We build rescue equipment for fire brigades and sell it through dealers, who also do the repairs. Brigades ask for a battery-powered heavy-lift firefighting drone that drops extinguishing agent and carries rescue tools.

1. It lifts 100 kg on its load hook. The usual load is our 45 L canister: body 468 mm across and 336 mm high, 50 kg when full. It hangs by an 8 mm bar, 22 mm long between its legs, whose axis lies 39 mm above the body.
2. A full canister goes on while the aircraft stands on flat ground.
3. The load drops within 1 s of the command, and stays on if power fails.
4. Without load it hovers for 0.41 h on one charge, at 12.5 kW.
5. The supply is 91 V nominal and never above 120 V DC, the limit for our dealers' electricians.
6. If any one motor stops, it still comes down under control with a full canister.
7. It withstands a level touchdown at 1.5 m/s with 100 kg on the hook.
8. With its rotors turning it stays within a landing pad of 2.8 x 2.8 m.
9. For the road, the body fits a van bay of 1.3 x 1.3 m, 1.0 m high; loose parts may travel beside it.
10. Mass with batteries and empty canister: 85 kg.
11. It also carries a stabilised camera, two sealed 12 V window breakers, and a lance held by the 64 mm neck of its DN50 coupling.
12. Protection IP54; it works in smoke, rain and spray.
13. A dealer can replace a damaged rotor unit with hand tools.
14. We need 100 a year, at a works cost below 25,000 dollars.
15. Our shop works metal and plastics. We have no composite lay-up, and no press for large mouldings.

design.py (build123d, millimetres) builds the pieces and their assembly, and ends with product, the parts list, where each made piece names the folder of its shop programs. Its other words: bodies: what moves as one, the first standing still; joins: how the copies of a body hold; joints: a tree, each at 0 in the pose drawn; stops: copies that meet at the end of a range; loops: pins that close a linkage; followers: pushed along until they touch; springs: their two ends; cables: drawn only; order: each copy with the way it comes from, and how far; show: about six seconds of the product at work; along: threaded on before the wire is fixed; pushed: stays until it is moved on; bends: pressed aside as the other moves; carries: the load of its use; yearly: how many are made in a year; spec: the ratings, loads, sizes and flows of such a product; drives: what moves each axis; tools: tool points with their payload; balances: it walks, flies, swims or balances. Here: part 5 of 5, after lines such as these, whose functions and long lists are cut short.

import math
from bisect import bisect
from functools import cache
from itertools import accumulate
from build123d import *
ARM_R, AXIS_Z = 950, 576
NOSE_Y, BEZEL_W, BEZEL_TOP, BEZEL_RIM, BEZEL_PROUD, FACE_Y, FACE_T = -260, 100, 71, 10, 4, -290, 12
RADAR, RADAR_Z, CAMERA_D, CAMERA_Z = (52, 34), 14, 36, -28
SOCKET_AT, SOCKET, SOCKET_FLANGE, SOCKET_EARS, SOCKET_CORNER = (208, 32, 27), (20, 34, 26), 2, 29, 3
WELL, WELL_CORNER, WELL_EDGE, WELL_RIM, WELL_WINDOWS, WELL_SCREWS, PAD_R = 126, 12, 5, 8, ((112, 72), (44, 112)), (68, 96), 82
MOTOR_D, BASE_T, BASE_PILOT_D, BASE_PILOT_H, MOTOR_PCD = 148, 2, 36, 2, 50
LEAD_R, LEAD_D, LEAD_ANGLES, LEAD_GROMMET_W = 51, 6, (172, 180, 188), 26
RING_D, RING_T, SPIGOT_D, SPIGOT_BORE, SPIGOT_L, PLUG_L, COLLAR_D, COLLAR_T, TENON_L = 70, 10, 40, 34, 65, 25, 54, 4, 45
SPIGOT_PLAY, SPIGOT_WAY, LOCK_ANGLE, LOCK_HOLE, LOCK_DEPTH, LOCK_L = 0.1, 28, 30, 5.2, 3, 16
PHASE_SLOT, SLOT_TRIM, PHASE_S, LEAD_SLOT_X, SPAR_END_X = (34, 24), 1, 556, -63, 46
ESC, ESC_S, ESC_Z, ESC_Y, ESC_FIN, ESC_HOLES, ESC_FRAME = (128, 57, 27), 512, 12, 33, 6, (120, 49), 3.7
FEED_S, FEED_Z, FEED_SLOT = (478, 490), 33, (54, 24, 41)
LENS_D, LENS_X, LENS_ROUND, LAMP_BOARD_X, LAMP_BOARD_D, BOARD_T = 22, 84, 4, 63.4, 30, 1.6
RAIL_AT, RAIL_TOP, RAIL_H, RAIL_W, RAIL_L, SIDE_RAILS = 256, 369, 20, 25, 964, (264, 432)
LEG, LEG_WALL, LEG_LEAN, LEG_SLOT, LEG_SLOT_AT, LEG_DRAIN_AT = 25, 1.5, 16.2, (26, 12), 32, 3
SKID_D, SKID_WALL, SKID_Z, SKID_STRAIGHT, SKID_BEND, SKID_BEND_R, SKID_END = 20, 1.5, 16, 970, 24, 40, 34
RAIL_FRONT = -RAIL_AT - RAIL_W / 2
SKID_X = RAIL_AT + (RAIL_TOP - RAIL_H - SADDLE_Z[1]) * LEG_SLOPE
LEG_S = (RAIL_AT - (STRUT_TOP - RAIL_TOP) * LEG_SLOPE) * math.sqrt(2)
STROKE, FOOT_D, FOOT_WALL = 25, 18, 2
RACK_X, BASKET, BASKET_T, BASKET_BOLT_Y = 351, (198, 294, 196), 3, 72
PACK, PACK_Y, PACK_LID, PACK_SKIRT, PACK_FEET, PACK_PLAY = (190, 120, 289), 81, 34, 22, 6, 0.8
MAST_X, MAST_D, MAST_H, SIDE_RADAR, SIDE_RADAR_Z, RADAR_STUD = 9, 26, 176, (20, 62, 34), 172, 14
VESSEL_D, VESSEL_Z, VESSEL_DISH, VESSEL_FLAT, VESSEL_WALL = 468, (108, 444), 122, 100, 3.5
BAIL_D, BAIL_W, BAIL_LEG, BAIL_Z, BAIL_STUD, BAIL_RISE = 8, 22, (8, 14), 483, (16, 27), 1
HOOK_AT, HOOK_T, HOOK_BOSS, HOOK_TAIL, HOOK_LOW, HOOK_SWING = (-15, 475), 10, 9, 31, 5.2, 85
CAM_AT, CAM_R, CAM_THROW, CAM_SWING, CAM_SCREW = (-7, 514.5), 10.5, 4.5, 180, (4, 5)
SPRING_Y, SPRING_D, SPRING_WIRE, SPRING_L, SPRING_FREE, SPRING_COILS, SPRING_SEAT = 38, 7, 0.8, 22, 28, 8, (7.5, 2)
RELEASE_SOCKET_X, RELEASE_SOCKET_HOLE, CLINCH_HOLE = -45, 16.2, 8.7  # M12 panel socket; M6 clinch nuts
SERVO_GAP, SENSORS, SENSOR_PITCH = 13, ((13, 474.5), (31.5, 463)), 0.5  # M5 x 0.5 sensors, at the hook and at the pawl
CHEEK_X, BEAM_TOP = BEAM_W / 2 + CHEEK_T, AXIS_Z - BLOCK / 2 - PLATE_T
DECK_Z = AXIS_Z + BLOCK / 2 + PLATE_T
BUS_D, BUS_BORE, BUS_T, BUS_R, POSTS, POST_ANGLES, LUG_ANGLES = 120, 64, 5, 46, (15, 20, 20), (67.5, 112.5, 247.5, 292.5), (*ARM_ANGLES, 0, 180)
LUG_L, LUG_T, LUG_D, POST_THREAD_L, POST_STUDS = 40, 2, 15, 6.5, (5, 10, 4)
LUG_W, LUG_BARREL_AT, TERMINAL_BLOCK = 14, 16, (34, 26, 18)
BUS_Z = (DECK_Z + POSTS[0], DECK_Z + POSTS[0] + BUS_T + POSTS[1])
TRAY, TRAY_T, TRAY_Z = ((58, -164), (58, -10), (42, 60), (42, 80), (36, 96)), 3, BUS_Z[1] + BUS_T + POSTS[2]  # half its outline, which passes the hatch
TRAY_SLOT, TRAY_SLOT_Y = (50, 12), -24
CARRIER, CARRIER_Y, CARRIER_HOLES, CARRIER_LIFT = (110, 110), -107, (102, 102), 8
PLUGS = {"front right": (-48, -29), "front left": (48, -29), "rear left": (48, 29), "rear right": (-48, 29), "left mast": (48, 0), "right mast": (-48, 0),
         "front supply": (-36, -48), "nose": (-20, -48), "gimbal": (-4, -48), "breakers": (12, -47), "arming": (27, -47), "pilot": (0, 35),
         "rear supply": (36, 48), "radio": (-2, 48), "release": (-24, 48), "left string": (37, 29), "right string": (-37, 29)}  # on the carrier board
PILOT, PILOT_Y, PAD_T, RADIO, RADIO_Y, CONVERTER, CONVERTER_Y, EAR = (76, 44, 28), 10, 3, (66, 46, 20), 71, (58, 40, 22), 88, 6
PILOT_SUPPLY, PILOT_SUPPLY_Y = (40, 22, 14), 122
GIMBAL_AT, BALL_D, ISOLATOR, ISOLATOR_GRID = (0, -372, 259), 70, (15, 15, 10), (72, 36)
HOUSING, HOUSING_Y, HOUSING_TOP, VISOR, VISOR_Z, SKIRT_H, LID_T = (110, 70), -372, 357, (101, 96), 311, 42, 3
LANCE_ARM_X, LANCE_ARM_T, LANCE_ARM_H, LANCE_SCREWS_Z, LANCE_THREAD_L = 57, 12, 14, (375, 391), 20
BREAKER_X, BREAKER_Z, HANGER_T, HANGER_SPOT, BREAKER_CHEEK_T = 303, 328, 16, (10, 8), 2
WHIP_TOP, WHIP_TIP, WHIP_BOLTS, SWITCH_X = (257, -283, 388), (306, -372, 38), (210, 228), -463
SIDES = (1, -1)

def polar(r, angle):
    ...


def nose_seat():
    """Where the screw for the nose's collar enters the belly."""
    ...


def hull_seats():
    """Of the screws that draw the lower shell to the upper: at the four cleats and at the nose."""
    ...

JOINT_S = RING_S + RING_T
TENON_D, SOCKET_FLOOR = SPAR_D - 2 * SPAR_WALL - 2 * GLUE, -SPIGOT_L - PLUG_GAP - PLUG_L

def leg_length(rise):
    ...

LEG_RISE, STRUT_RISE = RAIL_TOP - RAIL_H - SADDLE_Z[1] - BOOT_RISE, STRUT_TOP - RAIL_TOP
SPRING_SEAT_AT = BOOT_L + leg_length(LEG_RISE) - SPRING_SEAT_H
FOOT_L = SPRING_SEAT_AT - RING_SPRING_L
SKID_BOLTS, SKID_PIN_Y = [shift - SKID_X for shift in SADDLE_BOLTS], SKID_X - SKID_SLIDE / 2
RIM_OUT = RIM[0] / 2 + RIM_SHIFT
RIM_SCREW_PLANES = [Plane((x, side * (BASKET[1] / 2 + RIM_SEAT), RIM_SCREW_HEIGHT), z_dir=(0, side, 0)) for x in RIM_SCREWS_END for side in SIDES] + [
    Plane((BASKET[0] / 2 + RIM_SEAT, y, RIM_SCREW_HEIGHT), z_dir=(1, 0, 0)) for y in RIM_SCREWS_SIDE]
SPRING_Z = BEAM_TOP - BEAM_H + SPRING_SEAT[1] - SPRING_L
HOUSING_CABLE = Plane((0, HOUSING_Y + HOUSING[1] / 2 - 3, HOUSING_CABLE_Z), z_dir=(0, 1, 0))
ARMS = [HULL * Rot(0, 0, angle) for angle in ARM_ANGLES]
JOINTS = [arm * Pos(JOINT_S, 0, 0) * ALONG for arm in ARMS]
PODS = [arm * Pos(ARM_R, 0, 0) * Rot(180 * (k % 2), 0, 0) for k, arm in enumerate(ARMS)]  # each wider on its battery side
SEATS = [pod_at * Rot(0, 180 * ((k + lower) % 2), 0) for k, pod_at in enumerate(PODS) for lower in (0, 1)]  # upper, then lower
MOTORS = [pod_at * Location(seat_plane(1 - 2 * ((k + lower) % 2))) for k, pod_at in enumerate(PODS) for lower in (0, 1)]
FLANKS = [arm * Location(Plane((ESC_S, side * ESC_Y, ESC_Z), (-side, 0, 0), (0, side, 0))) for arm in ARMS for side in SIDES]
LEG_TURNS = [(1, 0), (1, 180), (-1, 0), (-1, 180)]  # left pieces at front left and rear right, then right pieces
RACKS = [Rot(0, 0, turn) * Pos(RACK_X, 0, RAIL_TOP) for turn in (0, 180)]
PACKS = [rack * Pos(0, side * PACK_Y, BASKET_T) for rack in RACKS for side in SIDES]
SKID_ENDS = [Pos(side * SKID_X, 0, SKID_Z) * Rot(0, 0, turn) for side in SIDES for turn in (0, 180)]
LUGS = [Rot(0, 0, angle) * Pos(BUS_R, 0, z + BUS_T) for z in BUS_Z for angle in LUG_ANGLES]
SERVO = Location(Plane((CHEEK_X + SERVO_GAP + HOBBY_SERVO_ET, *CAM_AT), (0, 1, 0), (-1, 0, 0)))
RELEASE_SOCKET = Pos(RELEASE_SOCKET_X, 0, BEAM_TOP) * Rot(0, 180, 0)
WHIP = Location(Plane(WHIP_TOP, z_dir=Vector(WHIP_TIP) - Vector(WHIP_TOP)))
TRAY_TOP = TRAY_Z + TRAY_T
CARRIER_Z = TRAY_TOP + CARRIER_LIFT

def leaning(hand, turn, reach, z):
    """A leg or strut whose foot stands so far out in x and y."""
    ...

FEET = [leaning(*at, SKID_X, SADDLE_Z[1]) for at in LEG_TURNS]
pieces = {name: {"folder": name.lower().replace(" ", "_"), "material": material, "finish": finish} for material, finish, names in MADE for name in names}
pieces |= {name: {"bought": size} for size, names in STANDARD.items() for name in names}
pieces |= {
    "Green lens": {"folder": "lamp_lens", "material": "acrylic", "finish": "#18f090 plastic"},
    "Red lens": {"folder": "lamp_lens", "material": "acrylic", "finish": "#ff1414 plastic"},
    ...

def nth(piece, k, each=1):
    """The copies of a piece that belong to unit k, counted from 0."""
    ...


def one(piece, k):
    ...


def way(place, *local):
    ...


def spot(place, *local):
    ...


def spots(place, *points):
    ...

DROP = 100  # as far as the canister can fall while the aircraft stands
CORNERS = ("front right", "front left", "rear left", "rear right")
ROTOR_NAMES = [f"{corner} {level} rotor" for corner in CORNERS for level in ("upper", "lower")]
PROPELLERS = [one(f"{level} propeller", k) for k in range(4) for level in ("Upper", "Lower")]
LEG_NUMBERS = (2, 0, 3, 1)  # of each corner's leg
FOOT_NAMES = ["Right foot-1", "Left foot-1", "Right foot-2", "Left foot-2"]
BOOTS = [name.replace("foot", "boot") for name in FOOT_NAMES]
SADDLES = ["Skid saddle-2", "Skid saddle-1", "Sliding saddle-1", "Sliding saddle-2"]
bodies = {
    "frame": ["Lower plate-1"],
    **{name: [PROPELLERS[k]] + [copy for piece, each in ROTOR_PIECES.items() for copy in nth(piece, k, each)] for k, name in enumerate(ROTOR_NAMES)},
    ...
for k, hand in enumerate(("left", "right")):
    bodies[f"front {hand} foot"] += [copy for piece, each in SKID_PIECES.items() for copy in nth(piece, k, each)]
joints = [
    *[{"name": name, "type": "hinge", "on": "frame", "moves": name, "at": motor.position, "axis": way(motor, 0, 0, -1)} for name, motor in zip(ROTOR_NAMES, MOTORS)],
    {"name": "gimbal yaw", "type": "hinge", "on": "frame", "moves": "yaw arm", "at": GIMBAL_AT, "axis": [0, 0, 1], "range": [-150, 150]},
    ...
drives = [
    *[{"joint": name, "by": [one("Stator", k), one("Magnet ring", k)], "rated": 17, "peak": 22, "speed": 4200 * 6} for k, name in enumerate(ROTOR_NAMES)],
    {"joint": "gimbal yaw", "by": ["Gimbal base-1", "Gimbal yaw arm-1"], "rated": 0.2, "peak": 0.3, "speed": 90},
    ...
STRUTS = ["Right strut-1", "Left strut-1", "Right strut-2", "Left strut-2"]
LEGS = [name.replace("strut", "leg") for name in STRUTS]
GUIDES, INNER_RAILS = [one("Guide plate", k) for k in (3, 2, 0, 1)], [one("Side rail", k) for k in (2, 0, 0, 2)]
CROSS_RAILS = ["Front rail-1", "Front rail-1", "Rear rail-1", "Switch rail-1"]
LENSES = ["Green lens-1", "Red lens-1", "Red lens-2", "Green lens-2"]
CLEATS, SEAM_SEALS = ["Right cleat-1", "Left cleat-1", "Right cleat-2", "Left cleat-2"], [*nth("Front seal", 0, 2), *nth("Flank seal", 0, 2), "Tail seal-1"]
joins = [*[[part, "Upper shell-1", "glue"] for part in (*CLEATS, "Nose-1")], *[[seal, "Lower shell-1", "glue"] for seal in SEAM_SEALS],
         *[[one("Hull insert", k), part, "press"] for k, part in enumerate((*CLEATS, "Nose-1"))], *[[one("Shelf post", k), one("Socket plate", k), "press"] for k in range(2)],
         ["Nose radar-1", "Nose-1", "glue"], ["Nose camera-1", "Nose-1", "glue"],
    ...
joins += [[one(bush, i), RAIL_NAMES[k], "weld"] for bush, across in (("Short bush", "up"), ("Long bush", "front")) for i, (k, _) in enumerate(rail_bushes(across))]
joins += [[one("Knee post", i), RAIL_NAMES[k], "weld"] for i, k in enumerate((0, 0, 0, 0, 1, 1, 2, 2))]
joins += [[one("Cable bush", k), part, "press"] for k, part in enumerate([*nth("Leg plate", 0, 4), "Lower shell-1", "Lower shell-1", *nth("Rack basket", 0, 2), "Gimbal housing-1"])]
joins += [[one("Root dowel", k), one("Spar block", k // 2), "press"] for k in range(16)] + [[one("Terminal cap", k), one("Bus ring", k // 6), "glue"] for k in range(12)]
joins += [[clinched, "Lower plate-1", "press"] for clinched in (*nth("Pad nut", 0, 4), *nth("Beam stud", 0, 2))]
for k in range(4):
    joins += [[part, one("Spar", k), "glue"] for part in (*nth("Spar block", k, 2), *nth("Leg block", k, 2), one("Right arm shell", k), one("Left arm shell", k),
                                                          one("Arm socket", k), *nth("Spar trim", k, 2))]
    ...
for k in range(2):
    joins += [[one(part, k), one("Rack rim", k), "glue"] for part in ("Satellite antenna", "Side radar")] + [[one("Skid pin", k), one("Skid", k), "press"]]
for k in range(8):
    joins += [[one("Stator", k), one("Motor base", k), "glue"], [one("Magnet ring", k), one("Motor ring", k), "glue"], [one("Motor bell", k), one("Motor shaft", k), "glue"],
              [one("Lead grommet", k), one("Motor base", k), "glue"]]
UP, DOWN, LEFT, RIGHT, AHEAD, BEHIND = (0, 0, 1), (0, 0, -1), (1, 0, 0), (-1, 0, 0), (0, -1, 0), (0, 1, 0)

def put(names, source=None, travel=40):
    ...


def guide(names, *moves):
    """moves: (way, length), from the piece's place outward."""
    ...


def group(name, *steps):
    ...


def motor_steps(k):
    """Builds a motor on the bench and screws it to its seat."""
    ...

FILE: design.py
def outer_arm_steps(k):
    out, back, narrow, wide = way(PODS[k], 1, 0, 0), way(PODS[k], -1, 0, 0), way(PODS[k], 0, 1, 0), way(PODS[k], 0, -1, 0)
    pins = nth("Clocking pin", k, 9)[6:]
    steps = [put(one("Outer spar", k)), put(one("Arm spigot", k), back, 60), put(one("Arm plug", k), back), put(one("Arm seal", k), back, 70), put(nth("Pod block", k, 2), out, 110),
             put(pins[0], way(ARMS[k], 0, 1, 0), 20), put(pins[1:], way(ARMS[k], 0, -1, 0), 20), *[put(trim, source) for trim, source in zip(nth("Outer spar trim", k, 2), (UP, DOWN))]]
    for m in (2 * k, 2 * k + 1):
        steps += [motor_steps(m), put(f"@motor {m + 1}", way(SEATS[m], 0, 0, 1)), put(nth("Seat screw", 2 * m, 2), narrow, 20), put(nth("Seat screw", 2 * m + 1, 2), wide, 20)]
    return group(f"arm {k + 1}", *steps, put(one("Wide pod shell", k), wide, 120),
                 group(f"lamp {k + 1}", put(LENSES[k]), put(one("Lamp board", k), back)), put(f"@lamp {k + 1}", narrow, 90), guide(one("Narrow pod shell", k), (narrow, 33), (out, 330)),
                 put(nth("Shell screw", 2 * k, 6), narrow, 20), put(nth("Shell screw", 2 * k + 1, 6), wide, 20),
                 put(nth("Lamp nut", k, 2), wide), put(nth("Lamp bolt", k, 2), narrow, 50))


def leg_steps(k):
    """Fills a leg from below; a clamp preloads the spring while the pin is driven."""
    n = LEG_NUMBERS[k]
    below, reach = way(FEET[n], 0, 0, -1), leg_length(LEG_RISE) + LEG
    return [*[put(one(piece, n), below, reach) for piece in ("Spring seat", "Leg liner", "Ring spring")],
            group(f"foot {k + 1}", put(SADDLES[k]), put(FOOT_NAMES[k], UP), put(BOOTS[k], -below, FOOT_L + LEG)),
            put(f"@foot {k + 1}", below, FOOT_L), put(one("Leg pin", n), way(FEET[n], 0, -1, 0))]


OUTWARD = [way(arm, 1, 0, 0) for arm in ARMS]
order = [
    put("Lower plate-1"), put(nth("Pad nut", 0, 4), DOWN), put(nth("Beam stud", 0, 2), UP), put("Release socket-1", DOWN), put("Socket nut-1", UP),
]
for k in range(4):
    flank, pins, dowels = way(ARMS[k], 0, 1, 0), nth("Clocking pin", k, 9), nth("Root dowel", k, 4)
    order += [group(f"spar {k + 1}", put(one("Spar", k)), put([*nth("Spar block", k, 2), *nth("Leg block", k, 2)], -OUTWARD[k], 300), put(one("Arm socket", k), OUTWARD[k], 100),
                    put(pins[:6], flank, 20), put(one("Arm receptacle", k), OUTWARD[k], 110), put(one("Receptacle screw", k), DOWN, 20),
                    put(dowels[::2], UP, 20), put(dowels[1::2], DOWN, 20),
                    *[put(trim, flank * -side) for trim, side in zip(nth("Spar trim", k, 2), SIDES)]),
              put(f"@spar {k + 1}", UP, 80)]
order += [
    put(nth("Plate screw", 0, 16), DOWN, 20), put("Upper plate-1", UP), put(nth("Plate screw", 1, 16), UP, 20),
    *[put(one(f"{hand} arm shell", k), way(arm, 0, side, 0), 60) for k, arm in enumerate(ARMS) for hand, side in (("Left", 1), ("Right", -1))],
    {**put(nth("Lap seal", 0, 4)), "in_place": "wound"},
    put([*nth("Converter", 0, 2), *nth("Pilot supply", 0, 2)], UP), put(nth("Module screw", 0, 8), UP),
    group("lower hull", put("Lower shell-1"), put(SEAM_SEALS, UP), put("Cable bush-5", LEFT), put("Cable bush-6", RIGHT), put(nth("Pad grommet", 0, 4), DOWN)),
    put("@lower hull", DOWN, 200), put(nth("Well screw", 0, 4), DOWN, 70),
    *[group(f"cleat {k + 1}", put(part), put(one("Hull insert", k), way(seat, 0, 0, 1), 20)) for k, (part, seat) in enumerate(zip(CLEATS, hull_seats()))],
    *[group(f"socket plate {k + 1}", put(one("Socket plate", k)), put(one("Shelf post", k), UP)) for k in range(2)],
    group("upper hull", put("Upper shell-1"), *[put(f"@cleat {k + 1}", DOWN, 80) for k in range(4)], put("Nose-1", DOWN, 180), put("Hull insert-5", nose_seat().z_dir, 20),
          put(["Nose radar-1", "Nose camera-1"], AHEAD, 50), *[put(f"@socket plate {k + 1}", DOWN) for k in range(2)], put(nth("Pack socket", 0, 4), UP), put(nth("Socket screw", 0, 8), UP)),
    put("@upper hull", UP, 200), *[put(one("Hull screw", k), way(seat, 0, 0, 1), 20) for k, seat in enumerate(hull_seats())], put(nth("Hull screw", 0, 7)[5:], DOWN, 20),
    put(nth("Short post", 0, 4), UP, 180),  # from here to the tray's screws, all goes through the hatch
]
for k, terminals in enumerate((nth("Cable lug", 0, 6), nth("Fuse block", 0, 4) + nth("Power sensor", 0, 2))):
    order += [put(one("Bus ring", k), UP, 180), *[guide(name, (UP, 25), (way(lug, -1, 0, 0), 60), (UP, 150)) for name, lug in zip(terminals, LUGS)],
              *[put(nth(piece, k, count), UP, 180) for piece, count in (("Lug screw", 6), ("Terminal cap", 6), ("Long post", 4))]]
order += [
    group("avionics", put("Tray-1"), put(["Damping pad-1", "Radio-1", *nth("Board post", 0, 4)], UP), put(["Flight controller-1", "Carrier board-1"], UP), put(nth("Module screw", 0, 14)[8:], UP)),
    put("@avionics", UP, 120), put(nth("Tray screw", 0, 4), UP, 120),
    *[step for k, flank in enumerate(FLANKS) for step in (put(one("Speed controller", k), way(flank, 0, 0, 1)), put(nth("Controller screw", k, 4), way(flank, 0, 0, 1)))],
    put(nth("Sway pad", 0, 4), DOWN, 90), put(nth("Sway cushion", 0, 4), DOWN),
    group("landing frame", put("Side rail-1"), put("Front rail-1", AHEAD), put(nth("Side rail", 0, 4)[1:], UP), put(CROSS_RAILS[2:], BEHIND), put("Rail arch-1", UP),
          put([*nth("Short bush", 0, 13), *nth("Knee post", 0, 8)], UP), put(nth("Long bush", 0, 4), AHEAD), put(GUIDES, UP), put(STRUTS, UP),
          put(nth("Leg plate", 0, 4), UP), put(LEGS, DOWN), put([*nth("Cable bush", 0, 4), *nth("Leg seal", 0, 4)], UP), *[step for k in range(4) for step in leg_steps(k)]),
    put("@landing frame", DOWN, 60), *[guide(nth(piece, k, 4), (DOWN, 70), (OUTWARD[k], 600)) for k in range(4) for piece in ("Leg washer", "Leg screw")],
    put(nth("Skid", 0, 2), DOWN),
    *[step for k, (out, back) in enumerate(((LEFT, RIGHT), (RIGHT, LEFT))) for step in (put(nth("Skid bolt", k, 2), out, 50), put(nth("Skid nut", k, 2), back), put(one("Skid pin", k), out))],
    *[{"put": [one("Skid sleeve", k)], "along": one("Skid", k // 2)} for k in range(4)],
    *[put(one("Skid tip", k), way(end, 0, *polar(1, SKID_BEND))) for k, end in enumerate(SKID_ENDS)],
]
for k, rack in enumerate(RACKS):
    out = way(rack, 1, 0, 0)
    order += [group(f"rack {k + 1}", put(one("Rack basket", k)), put(one("Cable bush", k + 6), out), put(one("Rack rim", k), UP, 70),
                    *[put(screw, way(rack, *plane.z_dir), 30) for screw, plane in zip(nth("Rim screw", k, 8), RIM_SCREW_PLANES)],
                    put(one("Satellite antenna", k), UP), put(one("Side radar", k), out)),
              put(f"@rack {k + 1}", UP, 400), put(nth("Rack bolt", k, 4), UP, 400), put(nth("Rack nut", k, 4), DOWN, 400),
              group(f"breaker {k + 1}", put(one("Breaker hanger", k)), put([one(f"Breaker {part}", k) for part in ("body", "collar", "barrel", "cap")], DOWN),
                    *[step for i, side in enumerate((LEFT, RIGHT)) for step in (put(one("Breaker cheek", 2 * k + i), side), put(nth("Breaker screw", 2 * k + i, 4), side))]),
              put(f"@breaker {k + 1}", out, 200), guide(one("Rail bolt", k), (UP, 52), (AHEAD, 600)), guide(one("Rail nut", k), (DOWN, 12), (out, 300))]
order += [
    put("Arming switch-1", UP), put("Rail bolt-3", UP, 45), put("Rail nut-5", DOWN, 12),
    put("Whip bracket-1", AHEAD), put(nth("Bracket washer", 1, 2), AHEAD), put(nth("Bracket bolt", 1, 2), AHEAD, 50), guide(nth("Bracket nut", 1, 2), (BEHIND, 10), (DOWN, 400)),
    put("Whip antenna-1", way(WHIP, 0, 0, 1), 60), put("Gimbal housing-1", AHEAD), guide("Cable bush-9", (AHEAD, 12), (DOWN, 100)), put(nth("Bracket bolt", 0, 2), BEHIND, 50),
    *[guide(nth(piece, 0, 2), (AHEAD, 12), (UP, 40), (AHEAD, 300)) for piece in ("Bracket washer", "Bracket nut")],
    put("Housing lid-1", UP), put(nth("Lid screw", 0, 4), UP, 15), put([*nth("Isolator", 0, 4), "Gimbal base-1", "Gimbal yaw arm-1", "Gimbal roll fork-1", "Gimbal camera-1"], DOWN, 120),
    put(nth("Isolator nut", 0, 4), UP), put(nth("Lance arm", 0, 2), UP, 30), guide(nth("Lance arm bolt", 0, 2), (UP, 62), (AHEAD, 600)),
    put(nth("Rail nut", 1, 2), DOWN, 12), put("Lance saddle-1", UP), put(nth("Saddle screw", 0, 4), AHEAD), put("Lance hoop-1", UP), put(["Eye bolt-1", "Hoop screw-1"], UP),
    put("Canopy gasket-1", UP, 60), put("Canopy-1", UP, 120),
    *[put([one("Latch lever", k), one("Latch keeper", k)], source) for k, source in enumerate((AHEAD, AHEAD, UP))],
]
for k in range(4):
    order += [outer_arm_steps(k), put(f"@arm {k + 1}", OUTWARD[k], 100), put(one("Lock plunger", k), DOWN),
              *[put(screw, way(JOINTS[k], *polar(1, 270 + side * LOCK_ANGLE), 0)) for screw, side in zip(nth("Lock screw", k, 2), SIDES)]]
for k in range(4):
    order += [put([one("Pack", k), one("Pack handle", k)], UP, 320), put(one("Pack catch", k), way(PACKS[k], 1, 0, 0)), put(one("Pack plug", k), UP, 20)]
for k, motor in enumerate(MOTORS):
    order += [put(names, way(motor, 0, 0, 1)) for names in (PROPELLERS[k], one("Propeller plate", k), nth("Propeller screw", k, 4))]
order += [
    group("release", put("Release cheek-2"), put("Pawl-1", LEFT), put("Pawl cam-1", LEFT), put("Hook-1", LEFT), put("Release cheek-1", LEFT),
          put(["Hook pin-2", "Pawl shaft-1"], LEFT), put("Set screw-1", AHEAD, 60), put("Pawl spring-1", UP), put("Payload beam-1", UP), put("Stop pin-1", LEFT),
          put(nth("Cheek bolt", 0, 2), RIGHT), put(nth("Cheek nut", 0, 2), LEFT), put(["Pin clip-2", "Pin clip-3"], DOWN, 12),
          put(nth("Hook sensor", 0, 2), RIGHT), put(nth("Servo spacer", 0, 4), LEFT), put(["Servo case-1", "Servo output-1"], LEFT),
          put(nth("Servo washer", 0, 4), LEFT, 50), put(nth("Servo screw", 0, 4), LEFT, 50)),
    put("@release", DOWN, 100), put(nth("Thumb nut", 0, 2), DOWN, 70), put("Release plug-1", DOWN, 70),
    group("load", put(["Canister-1", "Canister flange-1"]), put("Canister bail-1", UP)),
    {**guide("@load", (DOWN, VESSEL_Z[0] - 1), (BEHIND, 900)), "aside": {"Hook-1": [0, -HOOK_TAIL - BAIL_D, 0]}}, put("Hook pin-1", LEFT), put("Pin clip-1", DOWN, 12),
]

# Cables
#
# Supply rails
#   91 V (104.4 V full), 980 A peak: two strings of two 12S packs, each fused at 350 A, through 25 mm2 silicone leads and anti-spark plugs to the two bus rings.
#     All that hangs on it is rated 120 V or more.
#     The flight controller holds each string to 270 A, and allows more for 2 s in any 20, which keeps the plugs within their 300 A.
#     The rings are coated and their screws capped; each string enters by a power sensor, and each arm leaves by a fuse block.
#   5.3 V, 3 A, twice, for the flight controller alone: pilot supplies on the 5 A fuses of two fuse blocks, each with a lead to one of its two ORed inputs.
#   12 V, 10 A, twice: converters on the 5 A fuses of the other two, each with its diode, joined through F1 and F2 on the carrier board.
#   5 V, 2 A, for the servo: a regulator on the carrier board.
# Loads
#   8 motors, 140 A peak a phase: a 150 A controller each (125 A fuse, 10 mm2 feed, 122 A peak); three 10 mm2 phases through the arm's connector. Sensorless, no brake.
#   Controllers and motors come off their wires at bullet contacts, which are not drawn
#   8 throttles, straight from the flight controller, the controllers' telemetry and 4 lamps: the carrier board's four arm plugs; the lamps are switched by Q1.
#   Packs, power sensors and controllers report charge, volts, amps and heat to the flight controller on the second CAN bus; the sensors are on fuse F10.
#   Radio (F5), each mast with its side radar (F6, F7) and the nose (F8): 12 V through a fuse of its own, and data, from their plugs on the carrier board.
#   Video: an Ethernet lead from each camera to the radio.
#   Gimbal and lamps: fuse F4. Release (servo, 1.9 A at stall, and the sensors of hook and pawl in series): fuse F9.
#   Breakers: 12 V through fuse F3 and the arming switch, fired by Q2 and Q3, whose gates are pulled off without a signal. Their plug and the switch's fit no other socket.
#     The switch lies under a rotor: it is set while the motors are disarmed, and the flight controller reports it to the pilot.
#   Stop: nobody can come near turning rotors, so the stop is the guarded switch on the pilot's radio. The flight controller cuts the throttles and disarms the controllers
#     over CAN; a controller that loses both stops by itself, and a lost radio link lands and disarms the aircraft. Pulling one plug on each side then isolates it.


def cable(d, colour, corners):
    """Straight runs between the corners, joined by bends of a little over three diameters."""
    corners = [Vector(corner) for corner in corners]
    runs = [(b - a).normalized() for a, b in zip(corners, corners[1:])]
    through = [(corners[0], runs[0])]
    for corner, before, after in zip(corners[1:], runs, runs[1:]):
        reach = max(3.1 * d * math.tan(math.radians(before.get_angle(after)) / 2), 1)
        through += [(corner - before * reach, before), (corner + after * reach, after)]
    through.append((corners[-1], runs[-1]))
    return {"d": d, "finish": f"{colour} rubber", "through": [["frame", at, run] for at, run in through]}

def to_plug(name, shift=0):
    """The last corners of a cable that comes down on a plug of the carrier board."""
    x, y = PLUGS[name]
    return [(x, y + CARRIER_Y + shift, CARRIER_Z + rise) for rise in (30, BOARD_T)]


def down_strut(k, offset):
    """From the deck between the leg's blocks, down inside the strut and out of its slot."""
    side, foot = 1 - 2 * (k % 2), leaning(*LEG_TURNS[LEG_NUMBERS[k]], RAIL_AT, RAIL_TOP)
    s = LEG_S + offset
    return [*spots(ARMS[k], (125, side * 28, 100), (205, side * 42, 20), (s, side * 42, -22), (s, 0, -28.5), (s, 0, -52)),
            *spots(foot, (offset, 0, LEG_SLOT_AT + 6), (offset, -LEG - 2, LEG_SLOT_AT - 2))]


def to_release_plug(shift, z):
    """The last corners of a lead in the well."""
    return [(RELEASE_SOCKET_X + shift, WELL / 2 - 5, level) for level in (z, BEAM_TOP - 24)] + [spot(RELEASE_SOCKET, -shift, 28, 24)]


def to_radio(x):
    return [(x, RADIO_Y, CARRIER_Z + 36), (x, RADIO_Y, TRAY_TOP + RADIO[2])]


def to_gimbal(shift):
    """From the front right strut along the rail, over the lance's arm and into the housing."""
    y, over, (_, wall, z) = RAIL_FRONT - 4 + shift, RAIL_TOP + LANCE_ARM_H + 3, HOUSING_CABLE.origin
    return [(-220, y, RAIL_TOP + 3), (-90, y, RAIL_TOP + 3), (-70, y, over), (-40, y, over), (shift, wall + 50, RAIL_TOP - 10), (shift, wall + 24, z),
            (shift, wall - 12, z), (shift, wall - 22, HOUSING_TOP - ISOLATOR[1])]


LUG_ENDS = [BUS_R + LUG_L, *[z + BUS_T + LUG_D / 2 - 1 - AXIS_Z for z in BUS_Z]]
FUSE_END, CONTACT_S = BUS_R + LUG_BARREL_AT + TERMINAL_BLOCK[0], JOINT_S - SPIGOT_L
RECEPTACLE_S = JOINT_S + SOCKET_FLOOR
cables = []
for k, arm in enumerate(ARMS):
    riser = math.copysign(4 + 4 * (k > 1), OUTWARD[k].X)
    for lower, side in enumerate(SIDES):
        for z, colour, angle in zip((7, 0, -7), ("yellow", "blue", "orange"), LEAD_ANGLES[::side]):  # phases
            end = spot(MOTORS[2 * k + lower], *polar(LEAD_R, angle), BASE_T + 1.5)
            cables += [cable(LEAD_D, colour, spots(arm, (PHASE_S - 11, side * ESC_Y, z), (PHASE_S - 11, side * 8, z), (RECEPTACLE_S, side * 8, z))),
                       cable(LEAD_D, colour, spots(arm, (CONTACT_S + PLUG_L, side * 8, z), (760, side * 8, z), (840, z, side * 7), (ARM_R - LEAD_R - 2, z, side * 7)) + [end])]
        for s, y, z, reach, level, colour in ((FEED_S[0], 13, 37, *LUG_ENDS[:2], "black"), (FEED_S[1], 4, 44, FUSE_END, LUG_ENDS[2], "red")):  # feed
            cables += [cable(6.5, colour, spots(arm, (s, side * ESC_Y, FEED_Z), (s, side * (y - 1), z), (400, side * y, z), (200, side * y, z + 6),
                                                (120, side * 3.5, level), (reach, side * 3.5, level)))]
        throttle = spots(arm, (504, side * ESC_Y, 28), (504, side * 19, 40), (400, side * 19, 42), (200, side * 19, 50), (118, side * 19, 108))
        cables += [cable(3, "white", throttle + to_plug(CORNERS[k], 4 * side))]
    cables += [cable(3, "grey", spots(arm, (CONTACT_S + PLUG_L, 0, 0), (ARM_R + LAMP_BOARD_X, 0, 0))),  # lamp
               cable(3, "grey", [*spots(arm, (RECEPTACLE_S, 0, 0), (16, 0, 0)), (riser, TRAY_SLOT_Y, BUS_Z[1]), (riser, TRAY_SLOT_Y, CARRIER_Z + 34), *to_plug(CORNERS[k])])]
for turn, hand, out in ((Pos(), "left", 1), (Rot(0, 0, 180), "right", -1)):
    x, y, z = SOCKET_AT[0], SOCKET_AT[1], AXIS_Z + SOCKET_AT[2]
    inner, low = x - SOCKET[0] / 2, z - 16
    for side, level, colour in ((1, LUG_ENDS[2], "red"), (-1, LUG_ENDS[1], "black")):
        for i in (5, -5):  # a pack's two leads, with its data wires bound to them
            loop = (233, PACK_Y + i, 659), (196, 88 + i, 680), (178, 84 + i, 724 + i), (x - 8, y - 1.5 * i - 21, 724 + i), (x, y - i, z + 38)
            cables += [cable(9, "black", [spot(turn, a, side * b, c) for a, b, c in loop])]
        cables += [cable(2.5, "grey", spots(turn, (inner, side * y, z - 10), (146, side * y, z - 10), (108, side * 9, TRAY_Z - 8), (LUG_ENDS[0], side * 9, TRAY_Z - 8)))]  # the pack's data
        cables += [cable(9, colour, spots(turn, (inner, side * (y + 7), low), (148, side * (y + 7), low), (122, 0, AXIS_Z + level), (LUG_ENDS[0], 0, AXIS_Z + level)))]
    cables += [cable(9, "orange", spots(turn, (inner, y - 3, low), (160, y - 3, low), (160, 3 - y, low), (inner, 3 - y, low)))]  # series link
    cables += [cable(2, "black", spots(turn, *[(a, -6, AXIS_Z + c) for a, c in ((LUG_ENDS[0], LUG_ENDS[2] - 6), (98, LUG_ENDS[2] - 6), (98, LUG_ENDS[1]), (LUG_ENDS[0], LUG_ENDS[1]))])),  # the sensor's minus
               cable(3, "grey", [(out * 74, -TERMINAL_BLOCK[1] / 2, TRAY_Z - 10), (out * 74, -30, TRAY_Z - 10), (out * 64, -40, CARRIER_Z + 30), *to_plug(f"{hand} string")])]
    level = RAIL_TOP + SIDE_RADAR_Z
    for start, side in (([(RACK_X + MAST_X, 0, RAIL_TOP + BASKET[2]), (RACK_X + MAST_X, 1.6, level)], 1), ([(RACK_X + RIM_OUT - 12, 0, level), (RACK_X + 70, 0, level), (RACK_X + 30, -1.6, level)], -1)):
        cables += [cable(3, "black", spots(turn, *start, (130, 1.6 * side, level), (104, 18 * side, level), (100, 18 * side, CARRIER_Z + 22)) + to_plug(f"{hand} mast", 2 * side))]
for end, name, k, riser in ((-1, "front supply", 1, (-64, -132)), (1, "rear supply", 3, (56, 122))):
    edge, y, z = CONVERTER[0] / 2, end * (CONVERTER_Y + 12), DECK_Z + 12
    cables += [cable(3, colour, [spot(ARMS[k], reach, 0, level), spot(ARMS[k], 112, -6, level), (-end * 58, y + end * i, z), (-end * edge, y + end * i, z)])
               for reach, level, colour, i in ((*LUG_ENDS[:2], "black", 0), (FUSE_END, LUG_ENDS[2], "red", 4))]
    cables += [cable(4, "red", [(end * edge, y, z), (end * 46, y, z), (*riser, z + 6), (*riser, CARRIER_Z + 18), *to_plug(name)])]
for end, k in ((-1, 0), (1, 2)):  # the flight controller's two supplies
    edge, y, z, top = PILOT_SUPPLY[0] / 2, end * (PILOT_SUPPLY_Y + 4), DECK_Z + 8, TRAY_TOP + PAD_T + 7
    cables += [cable(2, colour, [spot(ARMS[k], reach, 0, level), spot(ARMS[k], 112, 6, level), (end * 52, y + end * i, z), (end * edge, y + end * i, z)])
               for reach, level, colour, i in ((*LUG_ENDS[:2], "black", 0), (FUSE_END, LUG_ENDS[2], "red", 3))]
    cables += [cable(3, "red", [(-end * edge, y, z), (-end * 64, y, z), (-end * 64, y - end * 12, top), (-end * 64, PILOT_Y, top), (-end * PILOT[0] / 2, PILOT_Y, top)])]
for x, y, z in ((3, FACE_Y + 24, AXIS_Z + RADAR_Z), (-3, FACE_Y + 28, AXIS_Z + CAMERA_Z)):
    cables += [cable(3, "black", [(x, y, z), (x, -200, z), (x - 20, -180, CARRIER_Z + 30), *to_plug("nose", x / 2)])]
cables += [
    cable(2, "grey", [(0, PILOT_Y - PILOT[1] / 2, TRAY_TOP + 12), (0, -44, TRAY_TOP + 12), (0, -44, CARRIER_Z + 30), *to_plug("pilot")]),
    cable(3, "black", [*to_radio(24)[::-1], *to_plug("radio")]),
    cable(2.5, "blue", [(8, FACE_Y + 28, AXIS_Z + CAMERA_Z), (8, -205, AXIS_Z + CAMERA_Z), (12, -172, CARRIER_Z + 36), *to_radio(12)]),  # video
    cable(2.5, "blue", [*to_radio(-12)[::-1], (-72, -96, CARRIER_Z + 30), *down_strut(0, 2.5), *to_gimbal(1.5)]),
    cable(2.5, "orange", [spot(SERVO, 10.1, 0, -22.7), spot(SERVO, 23, 0, -22.7), spot(SERVO, 23, 18.5, -22.7), spot(SERVO, WELL / 2 - 5 - CAM_AT[0], 18.5, -22.7),
                          *to_release_plug(2.6, CAM_AT[1] - 18.5)]),
    *[cable(2.5, "black", [(-CHEEK_X - 20, y, z), (RELEASE_SOCKET_X + shift, y, z), *to_release_plug(shift, z)]) for (y, z), shift in zip(SENSORS, (0, -2.6))],
    cable(4.5, "black", [spot(RELEASE_SOCKET, 0, 0, -19), (RELEASE_SOCKET_X, 0, AXIS_Z - 4), (-18, -9, AXIS_Z + 24), (-14, TRAY_SLOT_Y + 1, BUS_Z[1]),
                         (-14, TRAY_SLOT_Y + 1, CARRIER_Z + 30), *to_plug("release")]),
    cable(2.5, "black", [*to_plug("gimbal")[::-1], (-68, -100, CARRIER_Z + 30), *down_strut(0, 0), *to_gimbal(-1.5)]),
    *[cable(2.5, "black", [*to_plug("breakers", side)[::-1], (side * 68, -104, CARRIER_Z + 30), *down_strut(k, -2.5), (side * 284, -276, RAIL_TOP + 8),
                           (side * 284, -276, BREAKER_Z + 8), (side * 284, -172, BREAKER_Z), (side * BREAKER_X, -172, BREAKER_Z - 8), (side * BREAKER_X, -192, BREAKER_Z - 8)])
      for k, side in ((0, -1), (1, 1))],
    cable(2.5, "black", [(RADIO[0] / 2, RADIO_Y - 14, TRAY_TOP + 10), (70, RADIO_Y - 14, TRAY_TOP + 10), *down_strut(1, 1.5), WHIP_TOP]),
    cable(2.5, "black", [*to_plug("arming")[::-1], (-60, 60, CARRIER_Z + 30), *down_strut(3, 0), (-284, RAIL_AT + 8, RAIL_TOP + 3), (SWITCH_X + 19, RAIL_AT + 8, RAIL_TOP + 3)]),
]


def spin(turns):
    return {name: 360 * turns for name in ROTOR_NAMES}


product = {
    "name": "Coaxial eight-rotor firefighting drone",
    "yearly": 100,
    "pieces": pieces,
    "bodies": bodies,
    "joins": joins,
    "joints": joints,
    "stops": [{"joint": "hook", "at": HOOK_SWING, "between": ["Hook-1", "Stop pin-1"]},
              *[{"joint": f"{corner} leg", "at": at, "between": [name, one("Leg pin", n)]} for corner, name, n in zip(CORNERS, FOOT_NAMES, LEG_NUMBERS) for at in (0, STROKE)]],
    "loops": [{"between": [f"rear {hand} foot", f"front {hand} foot"], "type": "slot", "at": [side * SKID_X, SKID_PIN_Y, SKID_Z], "axis": LEFT, "along": BEHIND}
              for hand, side in zip(("left", "right"), SIDES)],
    "followers": [{"joint": "pawl", "between": ["Pawl-1", "Pawl cam-1"], "toward": -1}, {"joint": "hook", "between": ["Hook-1", "Canister bail-1"], "pushed": True}],
    "springs": [{"copy": "Pawl spring-1", "from": ["pawl", [0, SPRING_Y, SPRING_Z]], "to": ["frame", [0, SPRING_Y, SPRING_Z + SPRING_L]]},
                *[{"copy": one("Ring spring", n), "from": [f"{corner} foot", spot(FEET[n], 0, 0, FOOT_L)], "to": ["frame", spot(FEET[n], 0, 0, SPRING_SEAT_AT)]}
                  for corner, n in zip(CORNERS, LEG_NUMBERS)]],
    "bends": [[BOOTS[k], part] for k, n in enumerate(LEG_NUMBERS) for part in (LEGS[k], one("Leg liner", n))],
    "drives": drives,
    "tools": [{"on": "Payload beam-1", "at": [0, 0, BAIL_Z], "payload_kg": 100}],
    "balances": True,
    "cables": cables,
    "order": order,
    "show": [
        {"move": spin(1), "seconds": 1},
        {"move": {**spin(4), "gimbal yaw": 75, "gimbal roll": 20, "gimbal pitch": -25}, "light": True, "seconds": 1.5, "steady": True},
        {"move": {**spin(7), "gimbal yaw": 0, "gimbal roll": 0, "gimbal pitch": -80}, "seconds": 1.5, "steady": True},
        {"move": {**spin(8), "cam": CAM_SWING}, "seconds": 0.5, "steady": True},
        {"move": {**spin(11), "drop": DROP}, "seconds": 1.5, "steady": True},
    ],
    "carries": [{"on": ["Hook-1"], "newtons": 980}],
    # Watts and hours are those of a hover without load on 5.1 kWh, with the packs emptied.
    "spec": {"grams": 85000, "volts": 91, "watts": 12500, "run_hours": 0.41, "ip": 54,
             "loads": [{"on": "Payload beam-1", "newtons": 980, "way": DOWN}, *[{"on": one("Motor base", k), "newtons": 445, "way": UP} for k in (0, 1)]]},
}
